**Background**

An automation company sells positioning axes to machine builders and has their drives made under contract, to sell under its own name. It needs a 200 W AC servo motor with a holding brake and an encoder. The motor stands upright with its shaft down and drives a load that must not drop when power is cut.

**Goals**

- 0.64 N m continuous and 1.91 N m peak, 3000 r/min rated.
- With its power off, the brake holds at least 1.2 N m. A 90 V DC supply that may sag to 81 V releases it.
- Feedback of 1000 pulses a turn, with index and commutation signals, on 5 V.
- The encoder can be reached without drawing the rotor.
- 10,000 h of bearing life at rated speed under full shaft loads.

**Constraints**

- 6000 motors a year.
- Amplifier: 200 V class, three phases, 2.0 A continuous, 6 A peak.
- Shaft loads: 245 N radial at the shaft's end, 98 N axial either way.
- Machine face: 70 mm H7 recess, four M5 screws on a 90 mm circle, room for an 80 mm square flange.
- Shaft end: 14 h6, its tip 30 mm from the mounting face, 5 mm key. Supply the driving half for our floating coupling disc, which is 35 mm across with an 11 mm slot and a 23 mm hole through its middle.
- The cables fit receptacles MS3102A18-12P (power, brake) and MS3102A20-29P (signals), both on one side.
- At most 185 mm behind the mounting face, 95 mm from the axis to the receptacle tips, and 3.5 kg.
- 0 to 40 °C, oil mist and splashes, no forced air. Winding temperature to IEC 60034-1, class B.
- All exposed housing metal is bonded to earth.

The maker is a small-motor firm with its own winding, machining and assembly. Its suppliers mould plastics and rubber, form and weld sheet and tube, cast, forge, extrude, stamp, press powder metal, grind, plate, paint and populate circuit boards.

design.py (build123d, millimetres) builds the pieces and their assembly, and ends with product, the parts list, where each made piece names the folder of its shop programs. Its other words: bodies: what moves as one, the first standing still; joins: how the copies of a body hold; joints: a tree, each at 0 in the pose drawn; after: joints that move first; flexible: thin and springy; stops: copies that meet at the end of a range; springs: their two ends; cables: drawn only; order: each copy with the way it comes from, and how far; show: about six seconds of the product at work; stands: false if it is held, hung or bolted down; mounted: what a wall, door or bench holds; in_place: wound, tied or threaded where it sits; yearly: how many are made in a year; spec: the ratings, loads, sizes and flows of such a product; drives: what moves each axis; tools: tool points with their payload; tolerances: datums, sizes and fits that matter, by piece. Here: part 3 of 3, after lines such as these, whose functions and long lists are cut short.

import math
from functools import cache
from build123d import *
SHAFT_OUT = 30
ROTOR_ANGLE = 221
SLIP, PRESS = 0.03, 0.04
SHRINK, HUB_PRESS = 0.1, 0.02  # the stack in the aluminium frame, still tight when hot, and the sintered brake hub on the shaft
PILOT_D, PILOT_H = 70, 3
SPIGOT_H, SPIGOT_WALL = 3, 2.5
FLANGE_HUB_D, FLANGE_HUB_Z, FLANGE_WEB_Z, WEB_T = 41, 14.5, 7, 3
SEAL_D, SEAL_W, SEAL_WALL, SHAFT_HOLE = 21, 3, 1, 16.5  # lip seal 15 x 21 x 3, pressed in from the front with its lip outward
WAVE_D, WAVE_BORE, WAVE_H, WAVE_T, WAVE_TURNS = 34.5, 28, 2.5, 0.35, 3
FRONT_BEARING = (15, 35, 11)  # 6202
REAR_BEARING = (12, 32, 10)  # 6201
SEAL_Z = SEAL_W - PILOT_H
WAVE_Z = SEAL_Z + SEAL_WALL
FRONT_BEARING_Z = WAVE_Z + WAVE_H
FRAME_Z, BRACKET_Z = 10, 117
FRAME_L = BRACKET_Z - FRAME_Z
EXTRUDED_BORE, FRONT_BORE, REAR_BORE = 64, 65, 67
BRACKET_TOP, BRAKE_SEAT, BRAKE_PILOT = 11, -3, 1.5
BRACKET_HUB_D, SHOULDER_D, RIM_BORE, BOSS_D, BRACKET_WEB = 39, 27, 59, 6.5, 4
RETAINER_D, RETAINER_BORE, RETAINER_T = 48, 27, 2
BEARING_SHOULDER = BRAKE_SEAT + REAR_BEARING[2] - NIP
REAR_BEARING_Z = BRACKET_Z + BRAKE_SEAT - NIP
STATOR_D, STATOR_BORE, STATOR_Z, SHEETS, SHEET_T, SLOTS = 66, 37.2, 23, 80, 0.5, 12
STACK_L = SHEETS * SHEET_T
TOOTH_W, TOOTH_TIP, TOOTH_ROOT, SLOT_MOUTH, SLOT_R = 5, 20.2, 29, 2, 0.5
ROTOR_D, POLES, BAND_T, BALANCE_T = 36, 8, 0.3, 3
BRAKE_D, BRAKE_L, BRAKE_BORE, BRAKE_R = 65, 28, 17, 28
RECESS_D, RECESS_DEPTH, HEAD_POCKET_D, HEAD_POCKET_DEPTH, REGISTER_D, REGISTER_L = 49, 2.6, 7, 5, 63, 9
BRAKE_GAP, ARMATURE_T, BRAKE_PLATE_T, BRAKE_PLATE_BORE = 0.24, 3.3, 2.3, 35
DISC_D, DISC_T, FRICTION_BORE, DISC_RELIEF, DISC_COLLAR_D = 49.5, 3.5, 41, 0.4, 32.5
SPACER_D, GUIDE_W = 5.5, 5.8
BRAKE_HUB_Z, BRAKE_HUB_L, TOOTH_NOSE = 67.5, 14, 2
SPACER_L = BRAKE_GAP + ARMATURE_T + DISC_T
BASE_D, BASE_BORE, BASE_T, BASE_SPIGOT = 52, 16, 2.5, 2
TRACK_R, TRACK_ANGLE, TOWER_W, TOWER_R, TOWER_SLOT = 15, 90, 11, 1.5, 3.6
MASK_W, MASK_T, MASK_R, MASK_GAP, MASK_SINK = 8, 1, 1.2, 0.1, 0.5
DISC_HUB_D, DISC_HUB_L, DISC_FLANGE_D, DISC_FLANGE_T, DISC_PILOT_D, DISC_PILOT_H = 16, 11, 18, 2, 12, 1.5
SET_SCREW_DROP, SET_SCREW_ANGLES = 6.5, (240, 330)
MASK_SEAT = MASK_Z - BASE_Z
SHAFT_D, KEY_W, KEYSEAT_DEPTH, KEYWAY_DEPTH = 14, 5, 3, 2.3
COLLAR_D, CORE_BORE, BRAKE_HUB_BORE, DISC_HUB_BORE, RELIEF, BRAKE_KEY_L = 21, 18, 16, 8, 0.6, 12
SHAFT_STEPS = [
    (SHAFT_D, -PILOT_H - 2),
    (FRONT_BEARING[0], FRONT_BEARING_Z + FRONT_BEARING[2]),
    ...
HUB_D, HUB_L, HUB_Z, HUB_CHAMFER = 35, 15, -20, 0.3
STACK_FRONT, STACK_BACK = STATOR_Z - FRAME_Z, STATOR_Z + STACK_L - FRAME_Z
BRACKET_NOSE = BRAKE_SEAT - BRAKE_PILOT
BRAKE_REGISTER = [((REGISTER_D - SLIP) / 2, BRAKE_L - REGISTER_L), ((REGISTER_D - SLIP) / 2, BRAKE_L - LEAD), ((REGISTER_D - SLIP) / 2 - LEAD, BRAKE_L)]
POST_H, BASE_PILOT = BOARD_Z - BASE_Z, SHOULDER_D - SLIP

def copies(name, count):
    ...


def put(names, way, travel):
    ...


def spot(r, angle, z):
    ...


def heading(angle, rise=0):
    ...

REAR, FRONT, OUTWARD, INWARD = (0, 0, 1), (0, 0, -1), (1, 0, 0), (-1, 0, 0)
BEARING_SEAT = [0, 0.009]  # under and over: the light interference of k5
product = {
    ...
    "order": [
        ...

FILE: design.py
        put("Box gasket-1", OUTWARD, 10), put("Connector box-1", OUTWARD, 15), put("Power gasket-1", OUTWARD, 10), put("Power receptacle-1", OUTWARD, 20),
        put(copies("Toothed washer", 4), OUTWARD, 25), put(copies("Box screw, thread lock", 4), OUTWARD, 55),
        put("@lamp", REAR, 30), put(copies("Base screw, thread lock", 3), REAR, 30),
        # Direct current holds the rotor. The disc lies on a shim on the mask, index over index, while its screws are tightened; then the shim is drawn
        put("@code wheel", REAR, 25), *[put(f"Set screw, thread lock-{k + 1}", heading(angle), 40) for k, angle in enumerate(SET_SCREW_ANGLES)],
        put("@read head", REAR, 15), put(copies("Board screw, thread lock", 3), REAR, 15), put("Cover gasket-1", REAR, 40),
        put("Harness plug-1", OUTWARD, 10), put("@wired cover", REAR, 40), put(copies("Sealing washer", 3), REAR, 10), put(copies("Cover screw, thread lock", 3), REAR, 55),
        put("Rating plate-1", (0, -1, 0), 15), put("Lip seal-1", FRONT, 35),
        put("Output key-1", heading(ROTOR_ANGLE), 15), put("Coupling hub-1", FRONT, 35), put("Clamp screw-1", heading(ROTOR_ANGLE - 90), 25),
    ],
    "show": [
        {"move": {"brake": BRAKE_GAP}, "seconds": 0.4},
        {"move": {"shaft": 90}, "seconds": 0.8}, {"move": {"shaft": -90}, "seconds": 1},
        {"move": {"shaft": 1080}, "seconds": 3.4},
        {"move": {"brake": 0}, "seconds": 0.4},
    ],
    "tolerances": {
        "Front flange": {"datums": [[FRONT_BORE / 2 + 2, 0, FRAME_Z], [(FRONT_BORE - SLIP) / 2, 0, FRAME_Z + SPIGOT_H / 2]], "features": [
            {"at": [PILOT_D / 2, 0, -PILOT_H / 2], "size": "h7", "position": 0.04}, {"at": [(FRONT_BORE - SLIP) / 2, 0, FRAME_Z + SPIGOT_H / 2], "size": "js6"},
            {"at": [FRONT_BEARING[1] / 2, 0, FLANGE_WEB_Z], "size": "H7", "position": 0.02, "ra": 0.8}, {"at": [SEAL_D / 2, 0, SEAL_Z - SEAL_W / 2], "size": "H8"},
            {"at": [WAVE_BORE / 2, 0, WAVE_Z], "place": 0.05}]},
        "Frame": {"general": "ISO 2768-mK", "datums": [[FRONT_BORE / 2 + 2, 0, 0], [FRONT_BORE / 2, 0, SPIGOT_H]], "features": [
            {"at": [FRONT_BORE / 2, 0, SPIGOT_H], "size": "H7"}, {"at": [-STATOR_D / 2, 0, STACK_FRONT + STACK_L / 2], "size": "JS7", "position": 0.03},
            {"at": [REAR_BORE / 2, 0, FRAME_L - SPIGOT_H], "size": "H7", "position": 0.03}, {"at": [REAR_BORE / 2 + 2, 0, FRAME_L], "place": 0.05}]},
        "Rear bracket": {"datums": [[REAR_BORE / 2 + 1, 0, 0], [(REAR_BORE - SLIP) / 2, 0, BRACKET_NOSE / 2]], "features": [
            {"at": [(REAR_BORE - SLIP) / 2, 0, BRACKET_NOSE / 2], "size": "js6"}, {"at": [REAR_BEARING[1] / 2, 0, 0], "size": "H7", "position": 0.02, "ra": 0.8},
            {"at": [REGISTER_D / 2, 0, BRAKE_SEAT - BRAKE_PILOT / 2], "size": "H7"}, {"at": [SHOULDER_D / 2, 0, BRACKET_TOP - 1], "size": "H7", "position": 0.02},
            {"at": [SHOULDER_D / 2 + 1, 0, BEARING_SHOULDER], "place": 0.03}, {"at": [RETAINER_D / 2, 0, BRAKE_SEAT], "place": 0.03}]},
        "Stator lamination": {"datums": [[TOOTH_ROOT - 3, 0, 0]], "features": [{"at": [-(STATOR_D + SHRINK) / 2, 0, SHEET_T / 2], "size": "js6"}]},
        "Rotor core": {"datums": [[CORE_BORE / 2 + 2, 0, 0], [CORE_BORE / 2, 0, STACK_L / 2]], "features": [{"at": [CORE_BORE / 2, 0, STACK_L / 2], "size": "H6"}]},
        "Balancing ring": {"datums": [[CORE_BORE / 2 + 2, 0, 0]], "features": [{"at": [CORE_BORE / 2, 0, BALANCE_T / 2], "size": "H6"}]},
        "Brake hub": {"datums": [[-BRAKE_HUB_BORE / 2 - 2, 0, 0]], "features": [{"at": [-BRAKE_HUB_BORE / 2, 0, BRAKE_HUB_L / 2], "size": "H6"}]},
        "Brake body": {"datums": [[RECESS_D / 2 + 2, 0, BRAKE_L]], "features": [{"at": [BRAKE_REGISTER[0][0], 0, BRAKE_L - 1], "size": "h7"}]},
        "Brake spacer": {"datums": [[SPACER_D / 2 - 0.5, 0, 0]], "features": [{"at": [SPACER_D / 2 - 0.5, 0, SPACER_L], "place": 0.015}]},
        "Brake armature": {"datums": [[FRICTION_BORE / 2, 0, 0]], "features": [{"at": [FRICTION_BORE / 2, 0, ARMATURE_T], "place": 0.005}]},
        "Friction disc": {"datums": [[DISC_D / 2 - 2, 0, DISC_T]], "features": [{"at": [DISC_D / 2 - 2, 0, 0], "place": 0.02}]},
        "Encoder base": {"datums": [[-BASE_D / 2 + 2, 0, 0], [BASE_PILOT / 2, 0, -BASE_SPIGOT / 2]], "features": [
            {"at": [BASE_PILOT / 2, 0, -BASE_SPIGOT / 2], "size": "js7"}, {"at": [MASK_W / 2 - 0.4, TRACK_R, MASK_SEAT], "place": 0.03},
            {"at": [(MASK_W + SLIP) / 2, TRACK_R, MASK_SEAT + MASK_SINK / 2], "place": 0.03}]},
        "Disc hub": {"datums": [[DISC_HUB_D / 2, 0, 0]], "features": [{"at": [DISC_HUB_BORE / 2, 0, -DISC_FLANGE_T], "size": "H7"}]},
        "Coupling hub": {"datums": [[-SHAFT_D, 0, HUB_L]], "features": [{"at": [-SHAFT_D / 2, 0, HUB_L / 2], "size": "H7"}]},
        "Shaft": {"general": "ISO 2768-mK", "datums": [[COLLAR_D / 2 - 1, 0, SHAFT_STEPS[1][1]], [FRONT_BEARING[0] / 2, 0, FLANGE_WEB_Z]], "features": [
            {"at": [-SHAFT_D / 2, 0, -SHAFT_OUT / 2], "size": "h6", "position": 0.02}, {"at": [REAR_BEARING[0] / 2 + 0.7, 0, REAR_BEARING_Z], "place": 0.05},
            *[{"at": [-d / 2, 0, end - 5], "size": "js5", "position": 0.02} for d, end in (SHAFT_STEPS[3], SHAFT_STEPS[4], SHAFT_STEPS[-1])],
            *[{"at": [bore / 2, 0, z + width / 2], "size": BEARING_SEAT, "ra": 0.4} for (bore, _, width), z in ((FRONT_BEARING, FRONT_BEARING_Z), (REAR_BEARING, REAR_BEARING_Z))]]},
    },
    "stands": False,
    "mounted": ["Front flange-1"],
    "spec": {
        "grams": 2700,
        "volts": 200, "watts": 200, "rpm": 3000, "mates": [["Front flange-1", "PCD 90"]],
        "loads": [{"on": "Shaft-1", "newtons": 245, "way": [1, 0, 0], "at": spot(0, 0, -SHAFT_OUT)}, {"on": "Shaft-1", "newtons": 98, "way": [0, 0, 1], "at": spot(0, 0, -SHAFT_OUT)},
                  {"joint": "shaft", "newton_metres": 1.91}],
    },
}
